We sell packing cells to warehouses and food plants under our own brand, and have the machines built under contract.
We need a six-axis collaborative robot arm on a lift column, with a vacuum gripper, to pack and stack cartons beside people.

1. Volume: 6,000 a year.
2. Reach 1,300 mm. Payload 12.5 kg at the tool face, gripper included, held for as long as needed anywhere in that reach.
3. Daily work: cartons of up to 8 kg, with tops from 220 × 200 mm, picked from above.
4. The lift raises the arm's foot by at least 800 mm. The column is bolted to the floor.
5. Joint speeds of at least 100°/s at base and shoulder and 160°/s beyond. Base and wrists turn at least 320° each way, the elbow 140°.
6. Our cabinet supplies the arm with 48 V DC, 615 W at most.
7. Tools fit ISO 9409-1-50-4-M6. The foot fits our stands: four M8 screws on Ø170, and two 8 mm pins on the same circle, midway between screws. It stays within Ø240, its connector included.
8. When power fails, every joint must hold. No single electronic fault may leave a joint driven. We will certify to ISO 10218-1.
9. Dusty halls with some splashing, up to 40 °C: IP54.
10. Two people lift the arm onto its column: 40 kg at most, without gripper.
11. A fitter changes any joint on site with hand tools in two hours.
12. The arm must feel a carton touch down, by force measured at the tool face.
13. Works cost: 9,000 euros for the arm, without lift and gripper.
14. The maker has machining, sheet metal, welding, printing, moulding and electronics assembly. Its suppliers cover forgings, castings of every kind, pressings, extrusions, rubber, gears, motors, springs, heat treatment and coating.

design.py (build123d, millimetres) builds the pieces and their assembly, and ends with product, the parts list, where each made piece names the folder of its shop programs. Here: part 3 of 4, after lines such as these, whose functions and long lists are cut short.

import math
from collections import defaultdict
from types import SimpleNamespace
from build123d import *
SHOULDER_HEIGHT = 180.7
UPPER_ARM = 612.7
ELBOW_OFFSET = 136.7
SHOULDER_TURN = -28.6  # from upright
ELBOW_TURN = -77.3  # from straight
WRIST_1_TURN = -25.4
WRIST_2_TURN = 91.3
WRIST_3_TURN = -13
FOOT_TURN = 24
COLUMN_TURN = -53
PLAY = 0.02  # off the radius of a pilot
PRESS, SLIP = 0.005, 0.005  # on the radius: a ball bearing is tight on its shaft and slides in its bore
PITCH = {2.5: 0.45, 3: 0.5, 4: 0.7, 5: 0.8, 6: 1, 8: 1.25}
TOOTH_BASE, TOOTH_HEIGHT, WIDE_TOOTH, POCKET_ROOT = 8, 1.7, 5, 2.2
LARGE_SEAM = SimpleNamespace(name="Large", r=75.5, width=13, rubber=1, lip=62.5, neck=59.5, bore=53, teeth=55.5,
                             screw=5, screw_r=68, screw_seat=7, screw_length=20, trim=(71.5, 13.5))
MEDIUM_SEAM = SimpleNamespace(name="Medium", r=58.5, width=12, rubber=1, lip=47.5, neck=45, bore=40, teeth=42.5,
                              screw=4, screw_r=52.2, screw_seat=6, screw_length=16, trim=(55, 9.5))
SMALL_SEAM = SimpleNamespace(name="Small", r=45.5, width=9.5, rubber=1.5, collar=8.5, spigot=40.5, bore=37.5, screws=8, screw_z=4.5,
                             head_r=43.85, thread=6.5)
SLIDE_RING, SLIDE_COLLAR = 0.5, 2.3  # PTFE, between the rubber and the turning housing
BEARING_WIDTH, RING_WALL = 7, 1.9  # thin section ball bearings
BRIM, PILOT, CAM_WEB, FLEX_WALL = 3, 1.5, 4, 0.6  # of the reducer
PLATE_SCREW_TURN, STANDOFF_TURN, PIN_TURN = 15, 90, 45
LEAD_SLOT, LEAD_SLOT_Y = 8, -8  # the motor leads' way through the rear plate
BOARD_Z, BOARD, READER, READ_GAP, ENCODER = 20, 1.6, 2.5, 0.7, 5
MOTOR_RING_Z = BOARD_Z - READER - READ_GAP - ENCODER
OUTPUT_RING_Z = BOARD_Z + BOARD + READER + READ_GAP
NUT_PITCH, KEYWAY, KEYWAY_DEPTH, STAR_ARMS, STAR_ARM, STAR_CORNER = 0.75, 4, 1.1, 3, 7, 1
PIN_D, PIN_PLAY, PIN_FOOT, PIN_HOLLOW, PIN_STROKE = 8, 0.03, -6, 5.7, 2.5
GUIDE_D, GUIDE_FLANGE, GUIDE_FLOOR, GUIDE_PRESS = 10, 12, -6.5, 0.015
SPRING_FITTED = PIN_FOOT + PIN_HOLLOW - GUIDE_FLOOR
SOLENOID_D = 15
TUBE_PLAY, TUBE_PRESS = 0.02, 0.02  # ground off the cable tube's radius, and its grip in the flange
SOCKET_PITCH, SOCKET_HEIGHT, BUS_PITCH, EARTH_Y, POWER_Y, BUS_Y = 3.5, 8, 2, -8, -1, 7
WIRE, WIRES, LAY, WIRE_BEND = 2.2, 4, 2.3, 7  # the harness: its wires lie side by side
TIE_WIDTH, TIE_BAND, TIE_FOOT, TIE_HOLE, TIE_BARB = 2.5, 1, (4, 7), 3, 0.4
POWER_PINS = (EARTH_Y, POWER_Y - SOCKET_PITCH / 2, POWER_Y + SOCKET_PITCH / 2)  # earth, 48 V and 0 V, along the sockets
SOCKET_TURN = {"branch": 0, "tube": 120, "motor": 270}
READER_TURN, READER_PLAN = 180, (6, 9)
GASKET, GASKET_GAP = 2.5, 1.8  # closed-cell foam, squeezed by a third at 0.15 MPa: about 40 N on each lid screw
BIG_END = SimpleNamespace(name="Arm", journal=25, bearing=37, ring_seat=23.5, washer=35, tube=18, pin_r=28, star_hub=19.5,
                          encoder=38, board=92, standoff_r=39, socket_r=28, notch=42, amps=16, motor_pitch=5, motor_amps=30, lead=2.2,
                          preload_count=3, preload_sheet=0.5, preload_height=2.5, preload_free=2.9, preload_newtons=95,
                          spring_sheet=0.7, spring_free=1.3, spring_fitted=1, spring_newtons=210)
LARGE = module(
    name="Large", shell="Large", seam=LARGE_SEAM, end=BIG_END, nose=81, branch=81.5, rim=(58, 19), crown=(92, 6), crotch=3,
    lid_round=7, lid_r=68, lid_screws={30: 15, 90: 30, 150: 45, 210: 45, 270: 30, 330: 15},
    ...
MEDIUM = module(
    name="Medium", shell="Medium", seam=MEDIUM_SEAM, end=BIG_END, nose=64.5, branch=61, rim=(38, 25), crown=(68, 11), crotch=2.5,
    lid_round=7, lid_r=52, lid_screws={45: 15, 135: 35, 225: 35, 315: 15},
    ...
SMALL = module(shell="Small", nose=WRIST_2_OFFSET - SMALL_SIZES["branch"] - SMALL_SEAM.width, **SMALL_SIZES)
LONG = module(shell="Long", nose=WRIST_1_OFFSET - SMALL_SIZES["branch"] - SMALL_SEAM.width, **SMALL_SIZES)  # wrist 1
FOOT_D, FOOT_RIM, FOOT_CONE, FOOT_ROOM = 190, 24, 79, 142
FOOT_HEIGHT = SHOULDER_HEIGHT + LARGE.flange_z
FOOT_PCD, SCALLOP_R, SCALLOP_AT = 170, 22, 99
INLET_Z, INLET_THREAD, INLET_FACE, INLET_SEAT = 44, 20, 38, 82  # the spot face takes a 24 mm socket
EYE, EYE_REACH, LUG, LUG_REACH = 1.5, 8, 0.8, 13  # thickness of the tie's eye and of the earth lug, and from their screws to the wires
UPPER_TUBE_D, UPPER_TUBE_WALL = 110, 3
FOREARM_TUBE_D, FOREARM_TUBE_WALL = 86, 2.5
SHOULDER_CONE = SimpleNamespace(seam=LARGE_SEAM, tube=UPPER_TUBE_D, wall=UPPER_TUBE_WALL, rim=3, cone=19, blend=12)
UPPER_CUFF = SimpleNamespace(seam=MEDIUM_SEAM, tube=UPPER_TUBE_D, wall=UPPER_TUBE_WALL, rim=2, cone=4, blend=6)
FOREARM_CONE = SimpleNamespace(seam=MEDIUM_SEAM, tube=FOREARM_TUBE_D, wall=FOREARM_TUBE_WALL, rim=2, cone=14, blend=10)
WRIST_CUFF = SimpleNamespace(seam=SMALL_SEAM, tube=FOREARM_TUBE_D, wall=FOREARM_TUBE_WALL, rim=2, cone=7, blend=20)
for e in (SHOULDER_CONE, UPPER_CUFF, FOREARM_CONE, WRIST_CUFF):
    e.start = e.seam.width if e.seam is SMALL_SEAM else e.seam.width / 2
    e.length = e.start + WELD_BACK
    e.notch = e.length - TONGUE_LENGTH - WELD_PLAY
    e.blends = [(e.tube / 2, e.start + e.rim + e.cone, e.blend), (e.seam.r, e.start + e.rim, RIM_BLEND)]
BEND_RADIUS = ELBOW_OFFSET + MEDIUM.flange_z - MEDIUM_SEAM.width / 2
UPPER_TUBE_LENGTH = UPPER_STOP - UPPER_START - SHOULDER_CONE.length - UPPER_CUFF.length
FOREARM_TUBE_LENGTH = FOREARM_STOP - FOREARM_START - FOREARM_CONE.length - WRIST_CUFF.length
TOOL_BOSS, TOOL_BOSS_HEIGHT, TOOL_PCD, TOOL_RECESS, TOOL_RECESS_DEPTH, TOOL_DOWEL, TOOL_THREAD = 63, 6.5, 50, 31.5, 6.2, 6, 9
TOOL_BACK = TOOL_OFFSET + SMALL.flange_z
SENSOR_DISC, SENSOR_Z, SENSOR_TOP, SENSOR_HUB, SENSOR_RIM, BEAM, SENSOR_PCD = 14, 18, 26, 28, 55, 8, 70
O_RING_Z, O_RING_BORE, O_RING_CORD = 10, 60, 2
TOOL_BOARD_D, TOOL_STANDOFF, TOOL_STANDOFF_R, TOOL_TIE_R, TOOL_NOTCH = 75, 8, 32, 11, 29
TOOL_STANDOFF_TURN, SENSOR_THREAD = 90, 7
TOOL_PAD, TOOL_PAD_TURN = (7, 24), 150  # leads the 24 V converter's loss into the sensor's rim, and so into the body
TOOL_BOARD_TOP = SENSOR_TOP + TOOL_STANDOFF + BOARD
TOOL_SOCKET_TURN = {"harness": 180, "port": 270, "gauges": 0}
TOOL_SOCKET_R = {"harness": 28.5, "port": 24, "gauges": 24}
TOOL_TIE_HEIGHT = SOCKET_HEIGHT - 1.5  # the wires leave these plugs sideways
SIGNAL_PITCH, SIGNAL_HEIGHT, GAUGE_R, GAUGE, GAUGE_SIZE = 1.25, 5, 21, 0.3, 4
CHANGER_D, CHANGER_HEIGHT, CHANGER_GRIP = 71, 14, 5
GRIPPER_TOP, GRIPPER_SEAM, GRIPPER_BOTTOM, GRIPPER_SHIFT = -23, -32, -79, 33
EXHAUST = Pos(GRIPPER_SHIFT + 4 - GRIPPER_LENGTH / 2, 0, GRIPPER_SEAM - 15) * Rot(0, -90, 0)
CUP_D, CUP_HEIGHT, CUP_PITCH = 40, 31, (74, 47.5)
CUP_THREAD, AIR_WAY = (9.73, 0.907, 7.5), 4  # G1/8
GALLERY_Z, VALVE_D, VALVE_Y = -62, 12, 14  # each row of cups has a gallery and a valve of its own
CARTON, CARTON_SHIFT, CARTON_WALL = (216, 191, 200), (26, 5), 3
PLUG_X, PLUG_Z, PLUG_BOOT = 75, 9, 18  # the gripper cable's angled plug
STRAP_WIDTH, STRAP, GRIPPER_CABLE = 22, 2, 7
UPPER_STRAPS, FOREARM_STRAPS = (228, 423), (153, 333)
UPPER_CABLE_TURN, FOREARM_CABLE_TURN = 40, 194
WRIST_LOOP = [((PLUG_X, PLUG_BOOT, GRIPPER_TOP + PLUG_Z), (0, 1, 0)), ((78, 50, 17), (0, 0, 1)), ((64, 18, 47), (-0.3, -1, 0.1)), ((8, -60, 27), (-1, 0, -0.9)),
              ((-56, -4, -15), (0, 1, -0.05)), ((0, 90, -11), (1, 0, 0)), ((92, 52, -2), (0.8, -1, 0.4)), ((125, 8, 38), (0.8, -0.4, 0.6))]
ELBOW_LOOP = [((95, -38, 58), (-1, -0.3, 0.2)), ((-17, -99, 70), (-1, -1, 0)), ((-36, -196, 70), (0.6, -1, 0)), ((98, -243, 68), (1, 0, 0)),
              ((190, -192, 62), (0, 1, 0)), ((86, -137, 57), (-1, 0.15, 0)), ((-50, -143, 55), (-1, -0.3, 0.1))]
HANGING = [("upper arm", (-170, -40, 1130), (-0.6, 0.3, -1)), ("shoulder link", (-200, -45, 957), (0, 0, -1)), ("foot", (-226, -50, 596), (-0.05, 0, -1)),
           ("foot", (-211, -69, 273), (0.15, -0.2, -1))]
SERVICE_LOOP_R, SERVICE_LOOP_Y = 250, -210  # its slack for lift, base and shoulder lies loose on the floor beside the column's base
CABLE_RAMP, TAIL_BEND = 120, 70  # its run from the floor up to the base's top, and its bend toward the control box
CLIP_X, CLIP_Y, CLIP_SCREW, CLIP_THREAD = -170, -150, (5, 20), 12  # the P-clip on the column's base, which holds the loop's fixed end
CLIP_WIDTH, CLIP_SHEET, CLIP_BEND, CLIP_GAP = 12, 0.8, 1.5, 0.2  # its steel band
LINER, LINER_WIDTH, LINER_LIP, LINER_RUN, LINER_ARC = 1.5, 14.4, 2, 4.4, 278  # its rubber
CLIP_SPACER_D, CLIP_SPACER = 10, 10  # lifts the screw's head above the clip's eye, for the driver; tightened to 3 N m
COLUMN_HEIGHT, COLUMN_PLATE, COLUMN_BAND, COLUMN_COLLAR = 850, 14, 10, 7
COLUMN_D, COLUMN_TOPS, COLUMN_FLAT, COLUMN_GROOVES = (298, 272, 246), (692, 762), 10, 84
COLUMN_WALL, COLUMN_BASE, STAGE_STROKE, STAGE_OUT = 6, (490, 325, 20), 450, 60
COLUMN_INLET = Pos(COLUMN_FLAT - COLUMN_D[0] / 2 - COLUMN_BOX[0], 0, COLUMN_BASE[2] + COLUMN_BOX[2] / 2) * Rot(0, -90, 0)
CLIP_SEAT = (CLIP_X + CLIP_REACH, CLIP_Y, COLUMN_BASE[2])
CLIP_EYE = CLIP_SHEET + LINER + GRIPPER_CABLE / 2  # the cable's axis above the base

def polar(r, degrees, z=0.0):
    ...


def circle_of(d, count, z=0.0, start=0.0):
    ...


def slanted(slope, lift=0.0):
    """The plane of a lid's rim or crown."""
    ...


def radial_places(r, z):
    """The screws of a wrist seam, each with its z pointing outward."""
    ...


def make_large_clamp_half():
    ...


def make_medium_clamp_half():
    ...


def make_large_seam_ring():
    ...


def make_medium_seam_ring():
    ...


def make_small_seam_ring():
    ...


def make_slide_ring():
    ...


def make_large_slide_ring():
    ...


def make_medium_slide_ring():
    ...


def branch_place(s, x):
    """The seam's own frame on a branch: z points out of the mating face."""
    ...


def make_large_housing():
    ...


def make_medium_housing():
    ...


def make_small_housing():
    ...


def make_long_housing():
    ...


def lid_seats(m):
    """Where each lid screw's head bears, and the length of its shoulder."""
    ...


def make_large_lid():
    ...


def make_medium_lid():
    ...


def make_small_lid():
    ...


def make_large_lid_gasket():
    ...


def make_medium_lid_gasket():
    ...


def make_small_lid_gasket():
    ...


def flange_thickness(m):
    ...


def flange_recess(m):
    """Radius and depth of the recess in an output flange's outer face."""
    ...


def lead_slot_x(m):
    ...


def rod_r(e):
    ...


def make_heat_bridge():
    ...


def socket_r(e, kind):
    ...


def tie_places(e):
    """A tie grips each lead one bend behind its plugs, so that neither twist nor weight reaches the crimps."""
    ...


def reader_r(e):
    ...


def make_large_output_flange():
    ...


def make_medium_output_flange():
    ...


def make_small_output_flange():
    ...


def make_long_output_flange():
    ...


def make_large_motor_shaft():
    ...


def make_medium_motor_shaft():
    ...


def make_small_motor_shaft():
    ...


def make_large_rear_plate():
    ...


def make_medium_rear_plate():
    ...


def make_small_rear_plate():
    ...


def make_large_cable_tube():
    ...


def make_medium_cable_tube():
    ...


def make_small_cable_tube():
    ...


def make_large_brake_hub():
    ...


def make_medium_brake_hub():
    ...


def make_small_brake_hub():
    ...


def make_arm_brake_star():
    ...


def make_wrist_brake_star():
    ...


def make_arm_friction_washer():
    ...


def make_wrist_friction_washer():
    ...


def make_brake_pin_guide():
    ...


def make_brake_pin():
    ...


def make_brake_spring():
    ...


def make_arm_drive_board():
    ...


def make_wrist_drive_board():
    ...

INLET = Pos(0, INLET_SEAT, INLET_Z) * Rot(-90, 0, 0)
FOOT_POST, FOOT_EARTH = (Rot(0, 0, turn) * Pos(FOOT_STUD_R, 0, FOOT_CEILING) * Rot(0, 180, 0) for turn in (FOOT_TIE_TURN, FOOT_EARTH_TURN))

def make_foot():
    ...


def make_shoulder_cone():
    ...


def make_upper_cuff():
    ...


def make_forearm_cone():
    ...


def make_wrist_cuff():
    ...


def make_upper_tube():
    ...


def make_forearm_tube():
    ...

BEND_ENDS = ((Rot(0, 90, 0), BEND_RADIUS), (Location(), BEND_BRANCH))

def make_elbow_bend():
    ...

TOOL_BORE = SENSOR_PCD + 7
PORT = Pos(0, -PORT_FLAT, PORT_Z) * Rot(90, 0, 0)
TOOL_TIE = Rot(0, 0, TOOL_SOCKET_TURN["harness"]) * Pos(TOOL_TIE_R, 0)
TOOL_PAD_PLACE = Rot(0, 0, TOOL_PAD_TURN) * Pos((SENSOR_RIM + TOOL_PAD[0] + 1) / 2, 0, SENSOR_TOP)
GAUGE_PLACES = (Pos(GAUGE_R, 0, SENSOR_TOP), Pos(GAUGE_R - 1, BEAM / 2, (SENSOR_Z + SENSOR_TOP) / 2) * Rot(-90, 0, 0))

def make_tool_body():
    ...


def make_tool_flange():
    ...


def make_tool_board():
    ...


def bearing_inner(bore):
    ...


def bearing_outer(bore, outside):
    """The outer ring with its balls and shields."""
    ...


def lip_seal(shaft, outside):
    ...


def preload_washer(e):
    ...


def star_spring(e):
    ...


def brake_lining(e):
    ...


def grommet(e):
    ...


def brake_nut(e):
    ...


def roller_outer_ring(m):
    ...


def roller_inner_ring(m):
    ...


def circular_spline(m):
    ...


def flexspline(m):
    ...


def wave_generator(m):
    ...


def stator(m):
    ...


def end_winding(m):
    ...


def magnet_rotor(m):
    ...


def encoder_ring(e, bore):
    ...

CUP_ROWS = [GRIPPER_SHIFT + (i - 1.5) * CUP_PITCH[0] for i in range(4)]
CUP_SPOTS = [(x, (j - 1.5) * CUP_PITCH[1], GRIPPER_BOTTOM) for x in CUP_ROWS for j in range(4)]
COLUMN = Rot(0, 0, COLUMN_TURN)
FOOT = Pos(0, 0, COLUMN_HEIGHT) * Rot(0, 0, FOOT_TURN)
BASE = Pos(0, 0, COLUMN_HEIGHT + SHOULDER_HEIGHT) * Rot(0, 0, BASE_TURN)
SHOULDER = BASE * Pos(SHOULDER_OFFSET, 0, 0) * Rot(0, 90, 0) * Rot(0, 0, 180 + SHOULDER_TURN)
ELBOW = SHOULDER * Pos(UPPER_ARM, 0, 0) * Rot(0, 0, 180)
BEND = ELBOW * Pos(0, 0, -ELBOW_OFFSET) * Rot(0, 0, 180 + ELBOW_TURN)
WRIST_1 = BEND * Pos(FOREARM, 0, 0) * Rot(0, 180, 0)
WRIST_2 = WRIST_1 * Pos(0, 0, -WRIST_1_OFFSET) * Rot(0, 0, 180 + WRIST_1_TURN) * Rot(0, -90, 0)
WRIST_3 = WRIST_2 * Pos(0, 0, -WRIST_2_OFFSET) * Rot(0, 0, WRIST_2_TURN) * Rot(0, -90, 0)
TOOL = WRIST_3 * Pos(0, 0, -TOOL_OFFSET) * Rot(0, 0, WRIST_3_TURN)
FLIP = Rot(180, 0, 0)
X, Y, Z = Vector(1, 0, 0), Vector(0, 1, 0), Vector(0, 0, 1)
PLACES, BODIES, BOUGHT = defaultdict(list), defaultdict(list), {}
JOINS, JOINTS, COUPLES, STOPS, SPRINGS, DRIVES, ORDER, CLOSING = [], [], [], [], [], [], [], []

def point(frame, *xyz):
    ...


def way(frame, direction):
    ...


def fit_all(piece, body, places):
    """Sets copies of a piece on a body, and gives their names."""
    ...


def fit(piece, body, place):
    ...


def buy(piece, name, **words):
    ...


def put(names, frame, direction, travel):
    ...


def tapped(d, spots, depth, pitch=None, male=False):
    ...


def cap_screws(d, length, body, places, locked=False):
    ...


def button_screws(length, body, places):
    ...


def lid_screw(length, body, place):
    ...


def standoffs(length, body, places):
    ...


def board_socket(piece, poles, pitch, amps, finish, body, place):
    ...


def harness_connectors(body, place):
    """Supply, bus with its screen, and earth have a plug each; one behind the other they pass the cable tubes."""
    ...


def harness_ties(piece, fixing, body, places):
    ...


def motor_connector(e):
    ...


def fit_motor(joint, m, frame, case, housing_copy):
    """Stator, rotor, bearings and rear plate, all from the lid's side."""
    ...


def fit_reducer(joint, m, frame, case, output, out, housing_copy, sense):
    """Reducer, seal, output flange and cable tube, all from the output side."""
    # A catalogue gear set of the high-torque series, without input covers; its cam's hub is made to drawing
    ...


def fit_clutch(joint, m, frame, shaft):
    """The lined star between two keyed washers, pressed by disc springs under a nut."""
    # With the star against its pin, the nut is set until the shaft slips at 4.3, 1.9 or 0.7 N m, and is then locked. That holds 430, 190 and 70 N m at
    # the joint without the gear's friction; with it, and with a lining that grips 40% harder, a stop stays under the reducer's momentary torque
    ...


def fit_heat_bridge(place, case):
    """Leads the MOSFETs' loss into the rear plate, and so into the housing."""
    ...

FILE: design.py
def fit_brake_and_board(joint, m, frame, case, out):
    """Brake pin, both encoders and the drive board."""
    e, rotor, catch, at = m.end, f"{joint} rotor", f"{joint} brake pin", lambda z: frame * Pos(0, 0, m.top + z)
    board = fit(f"{e.name} drive board", case, at(BOARD_Z))
    rings, readers = [], []
    # The output ring has two readers, opposite each other: their mean is free of its run-out, and each processor has one of its own
    # It is slid down onto a forked feeler gauge of READ_GAP that lies on both readers, and locked there; the set screws take 0.3 N m
    for kind, bore, tip, body, place, reader_z, turns in (
            ("motor", e.ring_seat, e.journal / 2 - KEYWAY_DEPTH, rotor, at(MOTOR_RING_Z), BOARD_Z - READER, (READER_TURN,)),
            ("output", e.tube, e.tube / 2 - TUBE_PLAY, out, at(OUTPUT_RING_Z), BOARD_Z + BOARD, (READER_TURN, READER_TURN - 180))):
        name = f"absolute magnetic encoder ring and reader {e.encoder}, bore {bore}"
        thread = {"male": False, "d": 3, "pitch": PITCH[3], "from": [0, e.encoder / 2, ENCODER / 2], "to": [0, bore / 2, ENCODER / 2]}
        place = place * Rot(0, 0, 90)
        ring = fit(buy(f"{e.name} {kind} encoder ring", name, material="stainless steel", finish="dark grey steel", grams=15, threads=[thread]), body, place)
        grub = fit(buy("Set screw M3x5, thread lock", "ISO4026 M3x5"), body, place * Pos(0, tip + 5, ENCODER / 2) * Rot(-90, 0, 0))
        rings.append([put(ring, frame, Z, 70), put(grub, place, Y, 12)])
        readers += fit_all(buy(f"{e.name} {kind} encoder reader", name, material="FR4", finish="black plastic", grams=1), case,
                           [at(reader_z) * Rot(0, 0, turn) * Pos(reader_r(e), 0, 0) for turn in turns])
    pin_place = at(0) * Pos(polar(e.pin_r, PIN_TURN))
    coil_place = at(BOARD_Z + BOARD) * Pos(polar(rod_r(e), PIN_TURN))
    name = f"tubular push solenoid 12 V, 1.5 W holding 4 N, 8 W for 0.2 s starting with 2 N, {SOLENOID_D} x 14, stroke {PIN_STROKE}, with push rod and solder pins"
    coil = fit(buy("Brake solenoid", name, material="steel and copper", finish="zinc steel", grams=12), case, coil_place)
    core = fit(buy("Brake solenoid plunger", name, material="steel", finish="nickel", grams=4), catch, coil_place)
    pin, spring = fit("Brake pin", catch, pin_place), fit("Brake spring", case, pin_place * Pos(0, 0, GUIDE_FLOOR))
    socket = {k: at(BOARD_Z + BOARD) * Rot(0, 0, turn) * Pos(socket_r(e, k), 0, 0) for k, turn in SOCKET_TURN.items()}
    sockets = [*harness_connectors(case, socket["branch"]), *harness_connectors(case, socket["tube"]),
               board_socket(motor_connector(e), 3, e.motor_pitch, e.motor_amps, "white", case, socket["motor"])]
    spots = circle_of(2 * e.standoff_r, 3, 0, STANDOFF_TURN)
    posts = standoffs(BOARD_Z, case, [at(0) * Pos(p) for p in spots])
    screws = button_screws(6, case, [at(BOARD_Z + BOARD) * Pos(p) for p in spots])
    ties = harness_ties("Harness tie", "snap-in arrowhead", case, [at(BOARD_Z + BOARD) * place for place in tie_places(e)])
    JOINS.extend([*([part, board, "solder"] for part in (*readers, coil, *sockets)), *([tie, board, "snap"] for tie in ties)])
    JOINTS.append({"name": catch, "type": "slide", "on": case, "moves": catch, "at": point(pin_place, 0, 0, 0), "axis": way(frame, Z), "range": [0, PIN_STROKE]})
    STOPS.extend({"joint": catch, "at": end, "between": [core, coil]} for end in (0, PIN_STROKE))
    SPRINGS.append({"copy": spring, "from": [case, point(pin_place, 0, 0, GUIDE_FLOOR)], "to": [catch, point(pin_place, 0, 0, GUIDE_FLOOR + SPRING_FITTED)]})
    return [*rings[0], *(fit_heat_bridge(at(0), case) if e is BIG_END else []), put([spring, *posts], frame, Z, 80), put(pin, frame, Z, 80),
            {"group": f"{joint} board", "steps": [{"put": [board]}, put(readers[0], frame, -Z, 10), put([*readers[1:], *sockets], frame, Z, 10),
                                                  put([coil, core], frame, Z, 30), put(ties, frame, Z, 10)]},
            put(f"@{joint} board", frame, Z, 90), put(screws, frame, Z, 60), *rings[1]]


def fit_joint(joint, m, frame, seam, parent, child, limits, housing_moves=False):
    """One module, built aside; seam is the frame of the end that its output flange meets."""
    case, out = (child, parent) if housing_moves else (parent, child)
    output = seam * Pos(0, 0, -m.flange_z)
    shell = fit(f"{m.shell} housing", case, frame)
    hinge = {"type": "hinge", "at": point(frame, 0, 0, m.seat - BRIM - m.roller_width / 2), "axis": way(frame, Z)}
    JOINTS.extend([{"name": joint, "on": parent, "moves": child, "range": limits, **hinge}, {"name": f"{joint} rotor", "on": case, "moves": f"{joint} rotor", **hinge}])
    motor_steps, stack, magnets, shaft = fit_motor(joint, m, frame, case, shell)
    steps = [{"put": [shell]}, *motor_steps, *fit_reducer(joint, m, frame, case, output, out, shell, -1 if housing_moves else 1),
             *fit_clutch(joint, m, frame, shaft), *fit_brake_and_board(joint, m, frame, case, out)]
    ORDER.append({"group": joint, "steps": steps})
    DRIVES.append({"joint": joint, "by": [stack, magnets], "rated": m.rated, "peak": m.peak, "speed": m.speed, "brake": True})
    gasket = fit(f"{m.name} lid gasket", case, frame * slanted(m.rim).location * Pos(GASKET / 2 * math.tan(math.radians(m.rim[1])), 0))
    screws = [lid_screw(length, case, frame * Pos(seat)) for seat, length in lid_seats(m)]
    CLOSING.extend([put(gasket, frame, Z, 70), put(fit(f"{m.name} lid", case, frame), frame, Z, 70), put(screws, frame, Z, 70)])
    return shell


def close_seam(s, frame, body, female, male):
    """Clamp or radial screws, and the ring that covers them."""
    ring = fit(f"{s.name} seam ring", body, frame)
    if s is SMALL_SEAM:
        for place in radial_places(s.head_r, s.screw_z):
            ORDER.append(put(fit(buy("Countersunk screw M3x8, thread lock", "ISO10642 M3x8"), body, frame * place), frame * place, Z, 12))
    else:
        sides = [frame * Rot(0, 0, turn) for turn in (0, 180)]
        halves = fit_all(f"{s.name} clamp half", body, sides)
        screws = cap_screws(s.screw, s.screw_length, body, [side * Pos(s.screw_r, s.screw_seat, 0) * Rot(-90, 0, 0) for side in sides], locked=True)
        ORDER.extend(put(name, side, Y, s.r + 20) for name, side in zip(halves + screws, sides * 2))
        JOINS.extend([half, end, "clamp"] for half in halves for end in (female, male))
    CLOSING.append({"put": [ring], "in_place": "opened"})  # the endless ring waits stretched on the housing, and is slid over the seam


def slide_ring(frame, body):
    return fit("Slide ring", body, frame * Pos(0, 0, SMALL_SEAM.width - SLIDE_RING))


def collared_ring(m, frame, body):
    return fit(f"{m.name} slide ring", body, frame * Pos(0, 0, m.seam.width / 2))


def branch_of(m, frame):
    return frame * branch_place(m.seam, m.branch)


def fit_tube(name, body, start, first, first_end, stop, last):
    """A tube and its two finished ends, drawn together by a tie rod through the weld fixture, tacked at four places and welded while they turn."""
    # Faces and tongues keep the axes parallel within 0.15 degrees; the arm's calibration takes out the rest
    pieces = [fit(first, body, start), fit(name, body, start * Pos(0, 0, first_end.length)), fit(last, body, stop)]
    JOINS.extend([[pieces[0], pieces[1], "weld"], [pieces[2], pieces[1], "weld"]])
    ORDER.extend([{"group": name, "steps": [{"put": pieces[:1]}, put(pieces[1], start, Z, 30), put(pieces[2], start, Z, 30)]}, put(f"@{name}", start, Z, 40)])
    return pieces


def full_turns(drawn):
    """The joint's own range; the controller keeps the links off the column and off each other."""
    return [-360 - drawn, 360 - drawn]


def fit_foot():
    """The foot with its connector, the arm's earth point and the harness's first tie."""
    post, earth = FOOT * FOOT_POST, FOOT * FOOT_EARTH
    eye = post * Pos(0, 0, BOARD_Z)
    inlet = buy("Base connector", "round panel connector M23, 6 poles, 20 A, keyed, M20 x 1.5", material="brass", finish="black plastic", grams=70,
                threads=tapped(INLET_THREAD, [(0, 0, 0)], -10, 1.5, male=True))
    lug = buy("Earth lug", "serrated crimp ring terminal for a 4 mm stud, 1.5 mm2, tinned", material="copper", finish="nickel", grams=1)
    return [{"put": [fit("Foot", "foot", FOOT)]}, put(fit(inlet, "foot", FOOT * INLET), FOOT * INLET, Z, 40),
            put(fit(lug, "foot", earth), earth, Z, 90), put(cap_screws(4, 6, "foot", [earth * Pos(0, 0, LUG)]), earth, Z, 90),
            put(standoffs(BOARD_Z, "foot", [post]), post, Z, 90), put(harness_ties("Foot harness tie", "screw eye", "foot", [eye]), post, Z, 70),
            put(button_screws(6, "foot", [eye * Pos(0, 0, EYE)]), post, Z, 70)]


def fit_column():
    name = f"telescopic lift column, {2 * STAGE_STROKE} mm stroke, 1000 N, with gear motor, encoder, lead screw drive, guides, brake and two-channel stop input"
    bodies, words = ("floor", "column middle", "foot"), dict(material="aluminium", finish="#dfe3e6 paint")
    threads = tapped(8, circle_of(FOOT_PCD, 4, COLUMN_HEIGHT, 45 + FOOT_TURN - COLUMN_TURN), -COLUMN_PLATE)
    socket = {"male": False, "d": INLET_THREAD, "pitch": 1.5, "from": point(COLUMN_INLET, 0, 0, 0), "to": point(COLUMN_INLET, 0, 0, -COLUMN_WALL)}
    tubes = [fit(buy("Column outer section", name, grams=52000, threads=[socket, *tapped(CLIP_SCREW[0], [CLIP_SEAT], -CLIP_THREAD)], **words), bodies[0], COLUMN),
             fit(buy("Column middle section", name, grams=17000, **words), bodies[1], COLUMN),
             fit(buy("Column inner section", name, grams=16800, threads=threads, **words), bodies[2], COLUMN)]
    collars = [fit(buy(f"Column {k} collar", name, material="PA6", finish="black plastic", grams=100), body, COLUMN) for k, body in zip(("outer", "middle"), bodies)]
    stage = {"type": "slide", "axis": [0, 0, 1], "range": [-STAGE_OUT, STAGE_STROKE - STAGE_OUT]}
    JOINTS.extend([{"name": "lift", "on": bodies[0], "moves": bodies[1], "at": [0, 0, COLUMN_TOPS[0]], **stage},
                   {"name": "lift upper stage", "on": bodies[1], "moves": bodies[2], "at": [0, 0, COLUMN_TOPS[1]], **stage}])
    COUPLES.append({"follows": "lift upper stage", "drive": "lift", "ratio": 1, "between": [tubes[2], tubes[1]], "unit": True})
    # Force and speed of one stage: the top goes twice as fast, with half the force
    DRIVES.append({"joint": "lift", "by": tubes[:2], "rated": 2000, "peak": 3000, "speed": 50, "brake": True})
    dowels = fit_all(buy("Dowel 8x16", "ISO2338 8x16"), "foot", [FOOT * Pos(p) for p in circle_of(FOOT_PCD, 2, -9)])
    JOINS.extend([pin, tubes[2], "press"] for pin in dowels)
    bolts = cap_screws(8, 35, "foot", [FOOT * Pos(p) for p in circle_of(FOOT_PCD, 4, FOOT_RIM + 1, 45)])
    ORDER.extend([{"put": tubes + collars}, put(dowels, FOOT, Z, 30), {"group": "wired foot", "steps": fit_foot()},
                  put("@wired foot", FOOT, Z, 30), put(bolts, FOOT, Z, 110)])
    inlet = buy("Column connector", "round panel connector M23, 12 poles, 10 A, keyed, M20 x 1.5", material="brass", finish="nickel", grams=70,
                threads=tapped(INLET_THREAD, [(0, 0, 0)], 0.5 - COLUMN_WALL, 1.5, male=True))
    ORDER.append(put(fit(inlet, "floor", COLUMN * COLUMN_INLET), COLUMN * COLUMN_INLET, Z, 40))


def fit_arm():
    seam = FOOT * Pos(0, 0, FOOT_HEIGHT)
    base = fit_joint("base", LARGE, BASE, seam, "foot", "shoulder link", full_turns(0), housing_moves=True)
    ORDER.extend([put(collared_ring(LARGE, seam, "foot"), seam, Z, 20), put("@base", seam, Z, 40)])
    close_seam(LARGE_SEAM, seam, "foot", "Foot-1", "Large output flange-1")

    seam = branch_of(LARGE, BASE)
    shoulder = fit_joint("shoulder", LARGE, SHOULDER, seam, "shoulder link", "upper arm", full_turns(SHOULDER_TURN), housing_moves=True)
    ORDER.extend([put(collared_ring(LARGE, seam, "shoulder link"), seam, Z, 20), put("@shoulder", seam, Z, 40)])
    close_seam(LARGE_SEAM, seam, "shoulder link", base, "Large output flange-2")

    start, stop = branch_of(LARGE, SHOULDER), branch_of(MEDIUM, ELBOW)
    cone, _, cuff = fit_tube("Upper tube", "upper arm", start, "Shoulder cone", SHOULDER_CONE, stop, "Upper cuff")
    close_seam(LARGE_SEAM, start, "upper arm", shoulder, cone)
    seam, start = (BEND * FLIP * turn * branch_place(MEDIUM_SEAM, x) for turn, x in BEND_ENDS)
    elbow = fit_joint("elbow", MEDIUM, ELBOW, seam, "upper arm", "forearm", [-160 - ELBOW_TURN, 160 - ELBOW_TURN])
    ORDER.append(put("@elbow", stop, -Z, 40))
    close_seam(MEDIUM_SEAM, stop, "upper arm", elbow, cuff)
    bend = fit("Elbow bend", "forearm", BEND * FLIP)
    ORDER.extend([put(collared_ring(MEDIUM, seam, "forearm"), seam, -Z, 20), put(bend, seam, -Z, 40)])
    close_seam(MEDIUM_SEAM, seam, "forearm", bend, "Medium output flange-1")

    stop = branch_of(LONG, WRIST_1)
    cone, _, male = fit_tube("Forearm tube", "forearm", start, "Forearm cone", FOREARM_CONE, stop, "Wrist cuff")
    close_seam(MEDIUM_SEAM, start, "forearm", bend, cone)
    links = ["forearm", "wrist 1 link", "wrist 2 link", "tool"]
    seams = [stop, branch_of(SMALL, WRIST_2), branch_of(SMALL, WRIST_3), TOOL * Pos(0, 0, TOOL_BACK)]
    for k, (m, frame, turn) in enumerate(((LONG, WRIST_1, WRIST_1_TURN), (SMALL, WRIST_2, WRIST_2_TURN), (SMALL, WRIST_3, WRIST_3_TURN))):
        shell = fit_joint(f"wrist {k + 1}", m, frame, seams[k + 1], links[k], links[k + 1], full_turns(turn))
        ORDER.extend([put(slide_ring(seams[k], links[k]), seams[k], -Z, 20), put(f"@wrist {k + 1}", seams[k], -Z, 40)])
        close_seam(SMALL_SEAM, seams[k], links[k], shell, male)
    return seams[-1]


def fit_tool(seam):
    body, flange = fit("Tool body", "tool", TOOL), fit("Tool flange", "tool", TOOL)
    ring = fit(buy("Flange O-ring", f"ORING {O_RING_BORE}x{O_RING_CORD}"), "tool", TOOL * Pos(0, 0, O_RING_Z))
    # Each beam has a shear gauge on its top, for side force and torque, and one on its flank, for thrust and tilt: about 20 microvolts a newton
    gauges = fit_all(buy("Strain gauge", "silicon strain gauge, half bridge at 45 degrees for shear, gauge factor 130, 1000 ohm", material="polyimide",
                         finish="copper", grams=0.01), "tool", [TOOL * Rot(0, 0, 90 * k) * place for k in range(4) for place in GAUGE_PLACES])
    screws = cap_screws(3, 14, "tool", [TOOL * Pos(p) for p in circle_of(SENSOR_PCD, 6, SENSOR_TOP)])
    spots = [TOOL * Pos(p) for p in circle_of(2 * TOOL_STANDOFF_R, 3, SENSOR_TOP, TOOL_STANDOFF_TURN)]
    posts, board = standoffs(TOOL_STANDOFF, "tool", spots), fit("Tool board", "tool", TOOL * Pos(0, 0, TOOL_BOARD_TOP - BOARD))
    board_screws = button_screws(6, "tool", [spot * Pos(0, 0, TOOL_STANDOFF + BOARD) for spot in spots])
    socket = {k: TOOL * Rot(0, 0, turn) * Pos(TOOL_SOCKET_R[k], 0, TOOL_BOARD_TOP) for k, turn in TOOL_SOCKET_TURN.items()}
    sockets = [*harness_connectors("tool", socket["harness"]), board_socket("Port connector", 8, SIGNAL_PITCH, 2, "white", "tool", socket["port"]),
               board_socket("Signal connector", 10, SIGNAL_PITCH, 1, "white", "tool", socket["gauges"])]
    port = fit(buy("Tool connector", "round panel connector M8, 8 pins, 1.5 A, keyed, M8 x 0.5", material="brass", finish="nickel", grams=6,
                   threads=tapped(8, [(0, 0, 0)], -5, 0.5, male=True)), "tool", TOOL * PORT)
    tie, = harness_ties("Tool harness tie", "snap-in arrowhead", "tool", [TOOL * Pos(0, 0, TOOL_BOARD_TOP) * TOOL_TIE])
    name = f"soft thermal gap pad {TOOL_PAD[1]} x {TOOL_PAD[0]} x {TOOL_STANDOFF}, 6 W/mK"
    pad = fit(buy("Tool thermal pad", name, material="silicone", finish="pink rubber", grams=4), "tool", TOOL * TOOL_PAD_PLACE)
    JOINS.extend([*([part, flange, "glue"] for part in (*gauges, pad)), *([part, board, "solder"] for part in sockets), [tie, board, "snap"]])
    steps = [{"put": [body]}, {"group": "sensor", "steps": [{"put": [flange]}, put(gauges, TOOL, Z, 10), put(ring, TOOL, -Z, 20)]},
             put("@sensor", TOOL, Z, 70), put(screws + posts, TOOL, Z, 60), put(pad, TOOL, Z, 60),
             {"group": "tool board", "steps": [{"put": [board]}, put(sockets, TOOL, Z, 10), put(tie, TOOL, Z, 10)]},
             put("@tool board", TOOL, Z, 40), put(board_screws, TOOL, Z, 40),
             put(port, TOOL * PORT, Z, 20)]
    ORDER.extend([{"group": "tool end", "steps": steps}, put(slide_ring(seam, "tool"), seam, -Z, 20), put("@tool end", seam, -Z, 40)])
    close_seam(SMALL_SEAM, seam, "tool", body, None)


def fit_gripper():
    pin = fit(buy("Dowel 6x10", "ISO2338 6x10"), "tool", TOOL * Pos(polar(TOOL_PCD / 2, 270, TOOL_RECESS_DEPTH - 10.2)))
    name = "electric vacuum gripper with its own pump, 24 V 48 W, 16 ports in four switched channels, 20 kg, with quick changer for ISO 9409-1-50-4-M6"
    changer = fit(buy("Tool changer", name, material="aluminium", finish="aluminium", grams=60), "tool", TOOL)
    screws = cap_screws(6, 12, "tool", [TOOL * Pos(p) * FLIP for p in circle_of(TOOL_PCD, 4, -CHANGER_GRIP, 45)])
    d, pitch, length = CUP_THREAD
    vent = {"male": False, "d": d, "pitch": pitch, "from": point(EXHAUST, 0, 0, 0), "to": point(EXHAUST, 0, 0, -length - 2)}
    stud = tapped(d, [(0, 0, 0)], -length, pitch, male=True)
    unit = [fit(buy("Gripper body", name, material="aluminium", finish="#c3ccd4 paint", grams=1840, threads=[*tapped(d, CUP_SPOTS, length + 2, pitch), vent]), "tool", TOOL),
            fit(buy("Gripper cover", name, material="aluminium", finish="black paint", grams=350, threads=tapped(8, [(PLUG_X, 0, GRIPPER_TOP)], -7, 1)), "tool", TOOL),
            fit(buy("Gripper silencer", name, material="brass", finish="nickel", grams=10, threads=stud), "tool", TOOL * EXHAUST)]
    # The rows that overhang the carton are shut off; at -0.6 bar the other eight cups hold 490 N
    covered = lambda x: abs(x - CARTON_SHIFT[0]) + CUP_D / 2 <= CARTON[0] / 2
    unit += fit_all(buy("Gripper valve", name, material="brass", finish="nickel", grams=15), "tool",
                    [TOOL * Pos(x, VALVE_Y, GRIPPER_SEAM) * Rot(0, 0, 0 if covered(x) else 180) for x in CUP_ROWS])
    cups = fit_all(buy("Suction cup", f"short silicone suction cup for cartons, {CUP_D} mm, one fold, with G1/8 stud", material="silicone rubber", finish="#aebdd0 rubber",
                       grams=18, threads=tapped(d, [(0, 0, 0)], length, pitch, male=True)), "tool", [TOOL * Pos(p) for p in CUP_SPOTS])
    plug = fit(buy("Gripper plug", "angled cable plug M8 x 1, 8 pins, keyed, with strain relief", material="TPU and brass", finish="black plastic", grams=8,
                   threads=tapped(8, [(0, 0, 0)], -6, 1, male=True)), "tool", TOOL * Pos(PLUG_X, 0, GRIPPER_TOP))
    load = fit(buy("Carton", "corrugated carton", material="card", finish="#b99467 card", grams=180, prop=True), "tool",
               TOOL * Pos(*CARTON_SHIFT, GRIPPER_BOTTOM - CUP_HEIGHT - CARTON[2] / 2))
    JOINS.append([pin, "Tool flange-1", "press"])
    ORDER.extend(put(names, TOOL, -Z, 30) for names in (pin, changer, screws, unit, cups, load))
    ORDER.append(put(plug, TOOL, Z, 10))
    for piece, tube, body, frame, stations, turn in (("Upper strap", "Upper tube-1", "upper arm", SHOULDER, UPPER_STRAPS, UPPER_CABLE_TURN),
                                                     ("Forearm strap", "Forearm tube-1", "forearm", BEND, FOREARM_STRAPS, FOREARM_CABLE_TURN)):
        bands = fit_all(buy(piece, f"hook-and-loop cable strap {STRAP_WIDTH} mm, for the {body}", material="fabric", finish="black fabric", grams=12), body,
                        [strap_place(frame, x, turn) for x in stations])
        JOINS.extend([name, tube, "tie"] for name in bands)
        ORDER.append({"put": bands, "in_place": "wound"})


def fit_cable_clip():
    """The gripper cable's only hold below the upper arm's straps: no pull from the control box's side takes the service loop away."""
    name, place = f"P-clip {GRIPPER_CABLE} mm, band {CLIP_WIDTH} wide, rubber-lined steel, M{CLIP_SCREW[0]}", COLUMN * Pos(CLIP_X, CLIP_Y, COLUMN_BASE[2])
    clip = [fit(buy("P-clip band", name, material="zinc steel", finish="zinc steel", grams=4.7), "floor", place),
            fit(buy("P-clip liner", name, material="rubber", finish="black rubber", grams=0.8, flexible=True), "floor", place)]
    legs = COLUMN * Pos(CLIP_SEAT) * Pos(0, 0, 2 * CLIP_SHEET + CLIP_GAP)
    name = f"aluminium round spacer M{CLIP_SCREW[0]} x {CLIP_SPACER}, plain, outside {CLIP_SPACER_D}"
    spacer = fit(buy("P-clip spacer", name, material="aluminium", finish="aluminium", grams=1.5), "floor", legs)
    screw = cap_screws(*CLIP_SCREW, "floor", [legs * Pos(0, 0, CLIP_SPACER)], locked=True)
    ORDER.extend(put(names, COLUMN, Z, 30) for names in (clip, spacer, screw))


def strap_place(frame, x, turn):
    return frame * Pos(x, 0, 0) * Rot(0, 90, 0) * Rot(0, 0, turn)


fit_column()
fit_tool(fit_arm())
ORDER.extend(CLOSING)
fit_gripper()
fit_cable_clip()


# ================================================================ cables
# A way is a list of (body, frame, point, direction, step from wire to wire), with the poles' places where they aren't evenly spaced
# Each lead is finished and tested with its plugs, which pass the grommets of the cable tubes (8.3 across corners, in 10.6)
# The wires are fine-stranded and PTFE-covered, and lie loose between two ties, with 15 mm to spare for a full turn each way
EARTH_WIRE = (WIRE, "#8fb52a plastic")
HARNESS = [EARTH_WIRE, (WIRE, "red plastic"), (WIRE, "black plastic"), (WIRE, "grey plastic")]  # earth, 48 V and 0 V of 1.5 mm2; the screened bus pair
PHASES = ["brown plastic", "blue plastic", "yellow plastic"]  # 2 mm2 in the arm's joints, 0.75 mm2 in the wrist's
POLES = (*POWER_PINS, BUS_Y)  # where the four end, along the sockets


def wires(route, kinds):
    cables = [{"d": d, "finish": finish, "through": []} for d, finish in kinds]
    last = None
    for body, frame, spot, direction, step, *poles in route:
        step = Vector(way(frame, step))
        last = -step if last is not None and step.dot(last) < 0 else step
        poles = poles or [k - (len(kinds) - 1) / 2 for k in range(len(kinds))]
        for pole, cable in zip(poles if last is step else poles[::-1], cables):
            at = Vector(point(frame, spot)) + step * pole
            cable["through"].append([body, [round(v, 2) for v in at], way(frame, Vector(direction).normalized())])
    return cables


def backward(route):
    return [(body, frame, spot, -Vector(direction), *lay) for body, frame, spot, direction, *lay in reversed(route)]


def plug_top(m):
    return m.top + BOARD_Z + BOARD + SOCKET_HEIGHT


def branch_way(m, frame, body):
    """From the board down past the motor and out along the branch."""
    r, z, x = m.end.socket_r, plug_top(m), m.can / 2 + 3
    return [(body, frame, (r, 0, z), Z, Y, *POLES), *((body, frame, (at, 0, z + WIRE_BEND), X, Y * LAY) for at in (r + WIRE_BEND, x - WIRE_BEND)),
            (body, frame, (x, 0, z), -Z, Y * LAY), (body, frame, (x, 0, 12), -Z, Y * LAY), (body, frame, (x + 12, 0, 0), X, Y * LAY)]


def tube_way(m, frame, body):
    """From the board over to the axis and out through the cable tube."""
    r, z, frame = socket_r(m.end, "tube"), plug_top(m), frame * Rot(0, 0, SOCKET_TURN["tube"])
    return [(body, frame, (r, 0, z), Z, Y, *POLES), *((body, frame, (at, 0, z + WIRE_BEND), -X, Y * LAY) for at in (r - WIRE_BEND, WIRE_BEND)),
            (body, frame, (0, 0, z), -Z, Y * LAY)]


def mouth(m, frame, body):
    """Where the wires leave a cable tube."""
    return [(body, frame, (0, 0, m.tube_z - 1), -Z, Y * LAY)]


def motor_way(m, frame, body):
    start, x, z, turn = lead_slot_x(m), m.can / 2 + 3, plug_top(m), SOCKET_TURN["motor"]
    plug, rise = Vector(polar(socket_r(m.end, "motor"), turn, z)), Vector(x, LEAD_SLOT_Y, z)
    over, lay = (plug - rise).normalized(), m.end.lead + 0.1
    return [(body, frame, (start, LEAD_SLOT_Y, m.plate_z - 1), Z, Y * lay), (body, frame, ((start + x) / 2, LEAD_SLOT_Y, m.top - 2), X, Y * lay),
            (body, frame, (x, LEAD_SLOT_Y, m.top + 5), Z, Y * lay), (body, frame, rise, Z, Y * lay),
            (body, frame, rise + over * 7 + Z * 7, over, over.cross(Z) * lay), (body, frame, plug - over * 11 + Z * 7, over, over.cross(Z) * lay),
            (body, frame, plug, -Z, Vector(polar(m.end.motor_pitch, turn + 90)))]


def tool_plug(kind, height):
    return Vector(polar(TOOL_SOCKET_R[kind], TOOL_SOCKET_TURN[kind], TOOL_BOARD_TOP + height))


def service_loop():
    """The gripper's cable from where it meets the floor: loose round the loop, up through the P-clip, and off beside the column's lead."""
    r, low, high = SERVICE_LOOP_R, GRIPPER_CABLE / 2, COLUMN_BASE[2] + CLIP_EYE
    centre, edge, tail = Vector(CLIP_X + r, SERVICE_LOOP_Y - r, low), -COLUMN_BASE[0] / 2, CLIP_Y + LINER_WIDTH / 2 + TAIL_BEND
    route = [(centre + polar(r, turn), polar(1, turn - 90)) for turn in range(90, -181, -30)]
    route += [((CLIP_X, CLIP_Y - CABLE_RAMP, low), Y), *(((CLIP_X, CLIP_Y + side * LINER_WIDTH / 2, high), Y) for side in (-1, 1))]
    route += [((edge, tail, high), -X), ((edge - CABLE_RAMP, tail, low), -X)]
    return [("floor", COLUMN, spot, direction, X) for spot, direction in route]

def all_cables():
    modules = [(LARGE, BASE, "shoulder link"), (LARGE, SHOULDER, "upper arm"), (MEDIUM, ELBOW, "upper arm"),
               (LONG, WRIST_1, "forearm"), (SMALL, WRIST_2, "wrist 1 link"), (SMALL, WRIST_3, "wrist 2 link")]
    branch, tube = [branch_way(*m) for m in modules], [tube_way(*m) for m in modules]
    seen_from = lambda m, seam: seam * Pos(0, 0, -m.flange_z)
    inlet = [("foot", FOOT, (0, INLET_SEAT - 10, INLET_Z), -Y, X * LAY), ("foot", FOOT, (0, 35, INLET_Z), -Y, X * LAY),
             ("foot", FOOT, (0, 0, INLET_Z + 35), Z, X * LAY), ("foot", FOOT, (0, 0, SHOULDER_HEIGHT + LARGE.tube_z), Z, X * LAY)]
    bend = [("forearm", BEND, (0, 0, ELBOW_OFFSET + MEDIUM.tube_z), -Z, Y * LAY), ("forearm", BEND, (0, 0, BEND_RADIUS), -Z, Y * LAY),
            ("forearm", BEND, (BEND_RADIUS, 0, 0), X, Y * LAY)]
    # The sockets of shoulder and elbow face each other: half a turn along the upper arm brings each wire to its own pole
    twist = [("upper arm", SHOULDER * Rot(turn, 0, 0), (UPPER_ARM * turn / 180, 0, 0), X, Y * LAY) for turn in range(30, 180, 30)]
    tool = TOOL * Rot(0, 0, TOOL_SOCKET_TURN["harness"])
    plug_z = TOOL_BOARD_TOP + TOOL_TIE_HEIGHT
    end = [("tool", tool, (0, 0, TOOL_BACK + 3), -Z, Y * LAY), ("tool", tool, (TOOL_TIE_R - TIE_WIDTH / 2, 0, plug_z), X, Y * LAY),
           ("tool", tool, (TOOL_SOCKET_R["harness"] - 2.2, 0, plug_z), X, Y, *POLES)]
    chain = [inlet + backward(tube[0]),
             branch[0] + backward(tube[1] + mouth(LARGE, seen_from(LARGE, branch_of(LARGE, BASE)), "shoulder link")),
             branch[1] + twist + backward(branch[2]),
             tube[2] + bend + backward(branch[3]),
             tube[3] + mouth(LONG, seen_from(LONG, branch_of(SMALL, WRIST_2)), "wrist 1 link") + backward(branch[4]),
             tube[4] + mouth(SMALL, seen_from(SMALL, branch_of(SMALL, WRIST_3)), "wrist 2 link") + backward(branch[5]),
             tube[5] + end]
    cables = [c for route in chain for c in wires(route, HARNESS)]
    cables += [c for m in modules for c in wires(motor_way(*m), [(m[0].end.lead, finish) for finish in PHASES])]
    bond = [("foot", FOOT, (-5, INLET_SEAT - 10, INLET_Z + 4), (-1, -1, 0), X), ("foot", FOOT, (-14, 42, INLET_Z + 7), (0, -1, 0.2), X),
            ("foot", FOOT * FOOT_EARTH, (LUG_REACH + 16, 0, 12), -Z, X), ("foot", FOOT * FOOT_EARTH, (LUG_REACH, 0, WIRE), -X, X)]
    cables += wires(bond, [EARTH_WIRE])

    plug = tool_plug("port", SIGNAL_HEIGHT - 1.5)
    cables += wires([("tool", TOOL, plug - Y * 1.7, -Y, X), ("tool", TOOL * PORT, (0, 0, -5), Z, X)], [(2.5, "grey plastic")])
    plug, under = tool_plug("gauges", SIGNAL_HEIGHT), SENSOR_TOP + 2.5
    for k in range(4):
        gauge, slot = Vector(polar(GAUGE_R, 90 * k, SENSOR_TOP + GAUGE)), Vector(6 + k, -TOOL_NOTCH - 3, TOOL_BOARD_TOP - BOARD)
        toward = Vector(slot.X - gauge.X, 9 - TOOL_NOTCH - gauge.Y, 0).normalized()
        route = [(gauge, toward + Z * 0.3), (Vector(slot.X, 1 - TOOL_NOTCH, under), -Y), (slot, Z), (slot + Vector(0, 6, 11), Y), (plug + Y * (1.5 - k) * 2.5, -Z)]
        cables += wires([("tool", TOOL, spot, direction, X) for spot, direction in route], [(0.9, "white plastic")])
        top, flank = (place.position for place in GAUGE_PLACES)
        link = [(flank + (0, GAUGE, GAUGE_SIZE / 2), Z), (top + (-1, BEAM / 2 - 1, 1.5), -Y), (top + (-1, 0.5, GAUGE), -Y - Z)]
        cables += wires([("tool", TOOL * Rot(0, 0, 90 * k), spot, direction, X) for spot, direction in link], [(0.5, "white plastic")])

    lead = [((0, 0, 26), Z), ((-12, 0, 105), (-0.5, 0, 1)), ((5 - COLUMN_INLET.position.Z, 0, 200), Z)]
    cables += wires([("floor", COLUMN * COLUMN_INLET, spot, direction, X) for spot, direction in lead], [(10, "dark grey rubber")])

    tied = lambda body, frame, x, turn, d: (body, strap_place(frame, x, turn), ((d + GRIPPER_CABLE) / 2, 0, 0), -Z, X)
    outside = [("tool", TOOL, spot, direction, X) for spot, direction in WRIST_LOOP]
    outside += [("forearm", BEND, (470, -35, 52), (-1, 0.35, -0.1), X), *(tied("forearm", BEND, x, FOREARM_CABLE_TURN, FOREARM_TUBE_D) for x in reversed(FOREARM_STRAPS))]
    outside += [("forearm", BEND, spot, direction, X) for spot, direction in ELBOW_LOOP]
    outside += [tied("upper arm", SHOULDER, x, UPPER_CABLE_TURN, UPPER_TUBE_D) for x in reversed(UPPER_STRAPS)]
    outside += [(body, Location(), spot, direction, X) for body, spot, direction in HANGING]
    return cables + wires(outside + service_loop(), [(GRIPPER_CABLE, "dark grey rubber")])


# ================================================================ materials and finishes of the made pieces
GREY, BLUE, BRIGHT = "#767c83 paint", "#86bce4 plastic", "aluminium"
MADE = {
    # The castings go out to be solution treated and aged to T6 before they are machined
    "housing": ("aluminium A356", GREY), "bend": ("aluminium A356", GREY), "lid": ("ASA", BLUE),  # a PC/ASA blend
    "gasket": ("foam", "black rubber"),  # closed-cell EPDM
    "seam ring": ("rubber NBR", "black rubber"), "Slide ring": ("PTFE", "white plastic"),
    "Foot": ("aluminium 6061-T6", BRIGHT), "cone": ("aluminium 6061-T6", BRIGHT), "cuff": ("aluminium 6061-T6", BRIGHT),
    "cable tube": ("stainless steel 304", "stainless steel"), "tube": ("aluminium 6063-T6", BRIGHT),
    "flange": ("aluminium 7075-T6", BRIGHT), "clamp half": ("aluminium 7075-T6", BRIGHT),
    "rear plate": ("aluminium 6061-T6", BRIGHT), "Tool body": ("aluminium 6061-T6", BRIGHT),
    "motor shaft": ("alloy steel 42CrMo4", "bright steel"), "brake hub": ("free-cutting steel 11SMnPb30", "bright steel"),
    "brake star": ("steel C45", "blackened steel"), "Brake pin": ("case-hardening steel 16MnCr5", "bright steel"),
    "friction washer": ("spring steel", "bright steel"), "pin guide": ("phosphor bronze", "bronze"), "Heat bridge": ("aluminium 6063-T6", BRIGHT),
    "Brake spring": ("spring steel", "bright steel"), "board": ("FR4", "green"),
}


def made(piece):
    material, finish = next(words for kind, words in MADE.items() if piece.lower().endswith(kind.lower()))
    return {"folder": piece.lower().replace(" ", "_"), "material": material, "finish": finish}


def tolerances():
    """The seats that keep motor, reducer and tool in line, and the faces that set preload, encoder gaps, the seams' running room and the links' squareness."""
    def seat(d, z, size, **more):
        return {"at": [0, 0, z], "d": round(d, 3), "size": size, "ra": 0.8, **more}

    def face(r, z, place=0.05):
        return {"at": [round(v, 3) for v in polar(r, 140, z)], "place": place}

    def drawing(datums, *features):
        return {"general": "ISO 2768-mK", "datums": [face(r, z)["at"] for r, z in datums], "features": list(features)}

    s = SMALL_SEAM
    spigot = seat(2 * (s.spigot - PLAY), 1.5, "h7")
    held = {"Tool flange": drawing([(TOOL_RECESS / 2 + 3, 0), (TOOL_RECESS / 2, 3)], seat(TOOL_RECESS, 3, "H7"), seat(TOOL_BOSS, 3, "h8"),
                                   seat(TOOL_BORE - 2 * PLAY, SENSOR_Z + 3, "h7")),
            "Tool body": drawing([(s.spigot - 1, TOOL_BACK), (s.spigot, TOOL_BACK + 1.5)], seat(2 * s.spigot, TOOL_BACK + 1.5, "H7"),
                                 seat(TOOL_BORE, SENSOR_Z + 3, "H7"), face(s.spigot + 2, TOOL_BACK + s.collar)),
            "Slide ring": drawing([(s.r - 2, 0)], face(s.r - 2, SLIDE_RING)),
            "Wrist cuff": drawing([(s.spigot - 2, 0), (s.spigot - PLAY, 1.5)], spigot, face(WRIST_CUFF.tube / 2 - 1, WRIST_CUFF.length)),
            "Brake pin guide": drawing([(GUIDE_FLANGE / 2 - 0.5, 0), (GUIDE_D / 2 + GUIDE_PRESS, -3)], seat(GUIDE_D + 2 * GUIDE_PRESS, -3, "js7"),
                                       seat(PIN_D, -3, "H8"))}
    for piece, e in (("Shoulder cone", SHOULDER_CONE), ("Upper cuff", UPPER_CUFF), ("Forearm cone", FOREARM_CONE)):
        held[piece] = drawing([(e.tube / 2 - 1, e.length)], {"at": [e.seam.lip - 2, 0, -TOOTH_HEIGHT], "place": 0.05})
    for piece, d, length in (("Upper tube", UPPER_TUBE_D, UPPER_TUBE_LENGTH), ("Forearm tube", FOREARM_TUBE_D, FOREARM_TUBE_LENGTH)):
        held[piece] = drawing([(d / 2 - 1, 0)], face(d / 2 - 1, length, 0.1))
    for m in (LARGE, MEDIUM, SMALL, LONG):
        e, front, rear, top = m.end, m.bearing_z + BEARING_WIDTH / 2, m.rear_z + BEARING_WIDTH / 2, flange_thickness(m)
        pilot, tube, end = m.pitch_d + 4 - 2 * PLAY, e.tube - 2 * TUBE_PLAY, m.top + MOTOR_RING_Z + ENCODER / 2
        collar = [{**seat(2 * s.spigot, 0, "H7"), "at": [m.branch + 1.5, 0, 0]}, {"at": [m.branch, s.spigot - 1, 0], "place": 0.025},
                  {"at": [m.branch + s.collar, s.spigot + 2, 0], "place": 0.025}] * (m.seam is s)
        held[f"{m.shell} housing"] = {"datums": [[m.race / 2, 0, m.seat], [m.bore / 2, 0, m.seat - BRIM]],
                                      "features": [seat(m.bore, m.seat - BRIM, "H7"), seat(m.bearing + 2 * SLIP, front, "H6", position=0.02),
                                                   seat(m.stator + 2 * PLAY, m.rear_z, "H7", position=0.03),
                                                   face(m.bearing / 2 - 1, m.bearing_z), face(m.stator / 2 + 1, m.can_z), face(m.r - 1, -m.nose), *collar]}
        held[f"{m.shell} output flange"] = drawing([(pilot / 2 + 0.8, top), (pilot / 2, top + 0.5)], seat(pilot, top + 0.5, "h7"),
                                                   seat(tube - 2 * TUBE_PRESS, top - 2, "H7", position=0.02), face(e.tube / 2 - 0.5, flange_recess(m)[1] + 1),
                                                   *[spigot, face(s.spigot - 2, 0)] * (m.seam is s))
        held[f"{m.name} cable tube"] = {"general": "ISO 2768-mK", "datums": [face(tube / 2 - 0.6, 0)["at"]],
                                        "features": [seat(tube, m.tube_length / 2, "h6"), face(tube / 2 - 0.6, m.tube_length, 0.3)]}
        held[f"{m.name} rear plate"] = drawing([(m.stator / 2 + 1, m.can_z), (m.stator / 2, m.can_z - 1)], seat(m.stator, m.can_z - 1, "h7"),
                                               seat(e.bearing + 2 * SLIP, rear, "H7", position=0.02),
                                               face(e.bearing / 2 - 1, m.rear_z + BEARING_WIDTH + e.preload_height), face(m.can / 2 - 1, m.top))
        held[f"{m.name} motor shaft"] = drawing([(m.journal / 2 + 1, m.bearing_z + BEARING_WIDTH), (m.journal / 2 + PRESS, front)],
                                                seat(m.journal + 2 * PRESS, front, "js5"), seat(e.journal + 2 * PRESS, rear, "js5"),
                                                seat(m.rotor - 2 * PLAY, m.stack_z + 3, "h7"), seat(e.ring_seat - 2 * PLAY, end, "h7"),
                                                face(e.journal / 2 + 1, m.rear_z), face(e.ring_seat / 2 + 0.2, m.top + MOTOR_RING_Z))
    return held


def copies(piece, shape):
    return [place * shape for place in PLACES[piece]]


if __name__ == "__main__":
    assembly = Compound(children=[
        *copies("Foot", make_foot()),  # Foot
        *copies("Large housing", make_large_housing()),  # Large housing
        *copies("Medium housing", make_medium_housing()),  # Medium housing
        *copies("Small housing", make_small_housing()),  # Small housing
        *copies("Long housing", make_long_housing()),  # Long housing
        *copies("Large output flange", make_large_output_flange()),  # Large output flange
        *copies("Medium output flange", make_medium_output_flange()),  # Medium output flange
        *copies("Small output flange", make_small_output_flange()),  # Small output flange
        *copies("Long output flange", make_long_output_flange()),  # Long output flange
        *copies("Large lid", make_large_lid()),  # Large lid
        *copies("Medium lid", make_medium_lid()),  # Medium lid
        *copies("Small lid", make_small_lid()),  # Small lid
        *copies("Large lid gasket", make_large_lid_gasket()),  # Large lid gasket
        *copies("Medium lid gasket", make_medium_lid_gasket()),  # Medium lid gasket
        *copies("Small lid gasket", make_small_lid_gasket()),  # Small lid gasket
        *copies("Large seam ring", make_large_seam_ring()),  # Large seam ring
        *copies("Medium seam ring", make_medium_seam_ring()),  # Medium seam ring
        *copies("Small seam ring", make_small_seam_ring()),  # Small seam ring
        *copies("Large motor shaft", make_large_motor_shaft()),  # Large motor shaft
        *copies("Medium motor shaft", make_medium_motor_shaft()),  # Medium motor shaft
        *copies("Small motor shaft", make_small_motor_shaft()),  # Small motor shaft
        *copies("Large rear plate", make_large_rear_plate()),  # Large rear plate
        *copies("Medium rear plate", make_medium_rear_plate()),  # Medium rear plate
        *copies("Small rear plate", make_small_rear_plate()),  # Small rear plate
        *copies("Large cable tube", make_large_cable_tube()),  # Large cable tube
        *copies("Medium cable tube", make_medium_cable_tube()),  # Medium cable tube
        *copies("Small cable tube", make_small_cable_tube()),  # Small cable tube
        *copies("Large brake hub", make_large_brake_hub()),  # Large brake hub
        *copies("Medium brake hub", make_medium_brake_hub()),  # Medium brake hub
        *copies("Small brake hub", make_small_brake_hub()),  # Small brake hub
        *copies("Large clamp half", make_large_clamp_half()),  # Large clamp half
        *copies("Medium clamp half", make_medium_clamp_half()),  # Medium clamp half
        *copies("Slide ring", make_slide_ring()),  # Slide ring
        *copies("Large slide ring", make_large_slide_ring()),  # Large slide ring
        *copies("Medium slide ring", make_medium_slide_ring()),  # Medium slide ring
        *copies("Arm brake star", make_arm_brake_star()),  # Arm brake star
        *copies("Wrist brake star", make_wrist_brake_star()),  # Wrist brake star
        *copies("Arm friction washer", make_arm_friction_washer()),  # Arm friction washer
        *copies("Wrist friction washer", make_wrist_friction_washer()),  # Wrist friction washer
        *copies("Brake pin guide", make_brake_pin_guide()),  # Brake pin guide
        *copies("Brake pin", make_brake_pin()),  # Brake pin
        *copies("Brake spring", make_brake_spring()),  # Brake spring
        *copies("Heat bridge", make_heat_bridge()),  # Heat bridge
        *copies("Arm drive board", make_arm_drive_board()),  # Arm drive board
        *copies("Wrist drive board", make_wrist_drive_board()),  # Wrist drive board
        *copies("Shoulder cone", make_shoulder_cone()),  # Shoulder cone
        *copies("Upper tube", make_upper_tube()),  # Upper tube
        *copies("Upper cuff", make_upper_cuff()),  # Upper cuff
        *copies("Elbow bend", make_elbow_bend()),  # Elbow bend
        *copies("Forearm cone", make_forearm_cone()),  # Forearm cone
        *copies("Forearm tube", make_forearm_tube()),  # Forearm tube
        *copies("Wrist cuff", make_wrist_cuff()),  # Wrist cuff
        *copies("Tool body", make_tool_body()),  # Tool body
        *copies("Tool flange", make_tool_flange()),  # Tool flange
        *copies("Tool board", make_tool_board()),  # Tool board
        *copies("Large motor stator", stator(LARGE)),  # Large motor stator
        *copies("Large motor winding", end_winding(LARGE)),  # Large motor winding
        *copies("Large motor rotor", magnet_rotor(LARGE)),  # Large motor rotor
        *copies("Large flexspline", flexspline(LARGE)),  # Large flexspline
        *copies("Large wave generator", wave_generator(LARGE)),  # Large wave generator
        *copies("Large circular spline", circular_spline(LARGE)),  # Large circular spline
        *copies("Large crossed roller outer ring", roller_outer_ring(LARGE)),  # Large crossed roller outer ring
        *copies("Large crossed roller inner ring", roller_inner_ring(LARGE)),  # Large crossed roller inner ring
        *copies("Large shaft seal", lip_seal(LARGE.journal, LARGE.shaft_seal)),  # Large shaft seal
        *copies("Large output seal", lip_seal(LARGE.spline, LARGE.bore + 1)),  # Large output seal
        *copies("Large cam seal", lip_seal(*LARGE.cam_seal)),  # Large cam seal
        *copies("Medium motor stator", stator(MEDIUM)),  # Medium motor stator
        *copies("Medium motor winding", end_winding(MEDIUM)),  # Medium motor winding
        *copies("Medium motor rotor", magnet_rotor(MEDIUM)),  # Medium motor rotor
        *copies("Medium flexspline", flexspline(MEDIUM)),  # Medium flexspline
        *copies("Medium wave generator", wave_generator(MEDIUM)),  # Medium wave generator
        *copies("Medium circular spline", circular_spline(MEDIUM)),  # Medium circular spline
        *copies("Medium crossed roller outer ring", roller_outer_ring(MEDIUM)),  # Medium crossed roller outer ring
        *copies("Medium crossed roller inner ring", roller_inner_ring(MEDIUM)),  # Medium crossed roller inner ring
        *copies("Medium shaft seal", lip_seal(MEDIUM.journal, MEDIUM.shaft_seal)),  # Medium shaft seal
        *copies("Medium output seal", lip_seal(MEDIUM.spline, MEDIUM.bore + 1)),  # Medium output seal
        *copies("Medium cam seal", lip_seal(*MEDIUM.cam_seal)),  # Medium cam seal
        *copies("Small motor stator", stator(SMALL)),  # Small motor stator
        *copies("Small motor winding", end_winding(SMALL)),  # Small motor winding
        *copies("Small motor rotor", magnet_rotor(SMALL)),  # Small motor rotor
        *copies("Small flexspline", flexspline(SMALL)),  # Small flexspline
        *copies("Small wave generator", wave_generator(SMALL)),  # Small wave generator
        *copies("Small circular spline", circular_spline(SMALL)),  # Small circular spline
        *copies("Small crossed roller outer ring", roller_outer_ring(SMALL)),  # Small crossed roller outer ring
        *copies("Small crossed roller inner ring", roller_inner_ring(SMALL)),  # Small crossed roller inner ring
        *copies("Small shaft seal", lip_seal(SMALL.journal, SMALL.shaft_seal)),  # Small shaft seal
        *copies("Small output seal", lip_seal(SMALL.spline, SMALL.bore + 1)),  # Small output seal
        *copies("Small cam seal", lip_seal(*SMALL.cam_seal)),  # Small cam seal
        *copies("Bearing 40x52 inner ring", bearing_inner(40)),  # Bearing 40x52 inner ring
        *copies("Bearing 40x52 outer ring", bearing_outer(40, 52)),  # Bearing 40x52 outer ring
        *copies("Bearing 30x42 inner ring", bearing_inner(30)),  # Bearing 30x42 inner ring
        *copies("Bearing 30x42 outer ring", bearing_outer(30, 42)),  # Bearing 30x42 outer ring
        *copies("Bearing 25x37 inner ring", bearing_inner(25)),  # Bearing 25x37 inner ring
        *copies("Bearing 25x37 outer ring", bearing_outer(25, 37)),  # Bearing 25x37 outer ring
        *copies("Bearing 20x32 inner ring", bearing_inner(20)),  # Bearing 20x32 inner ring
        *copies("Bearing 20x32 outer ring", bearing_outer(20, 32)),  # Bearing 20x32 outer ring
        *copies("Arm preload washer", preload_washer(BIG_END)),  # Arm preload washer
        *copies("Arm brake lining", brake_lining(BIG_END)),  # Arm brake lining
        *copies("Arm star spring", star_spring(BIG_END)),  # Arm star spring
        *copies("Arm cable grommet", grommet(BIG_END)),  # Arm cable grommet
        *copies("Arm brake nut, thread lock", brake_nut(BIG_END)),  # Arm brake nut, thread lock
        *copies("Arm motor encoder ring", encoder_ring(BIG_END, BIG_END.ring_seat)),  # Arm motor encoder ring
        *copies("Arm output encoder ring", encoder_ring(BIG_END, BIG_END.tube)),  # Arm output encoder ring
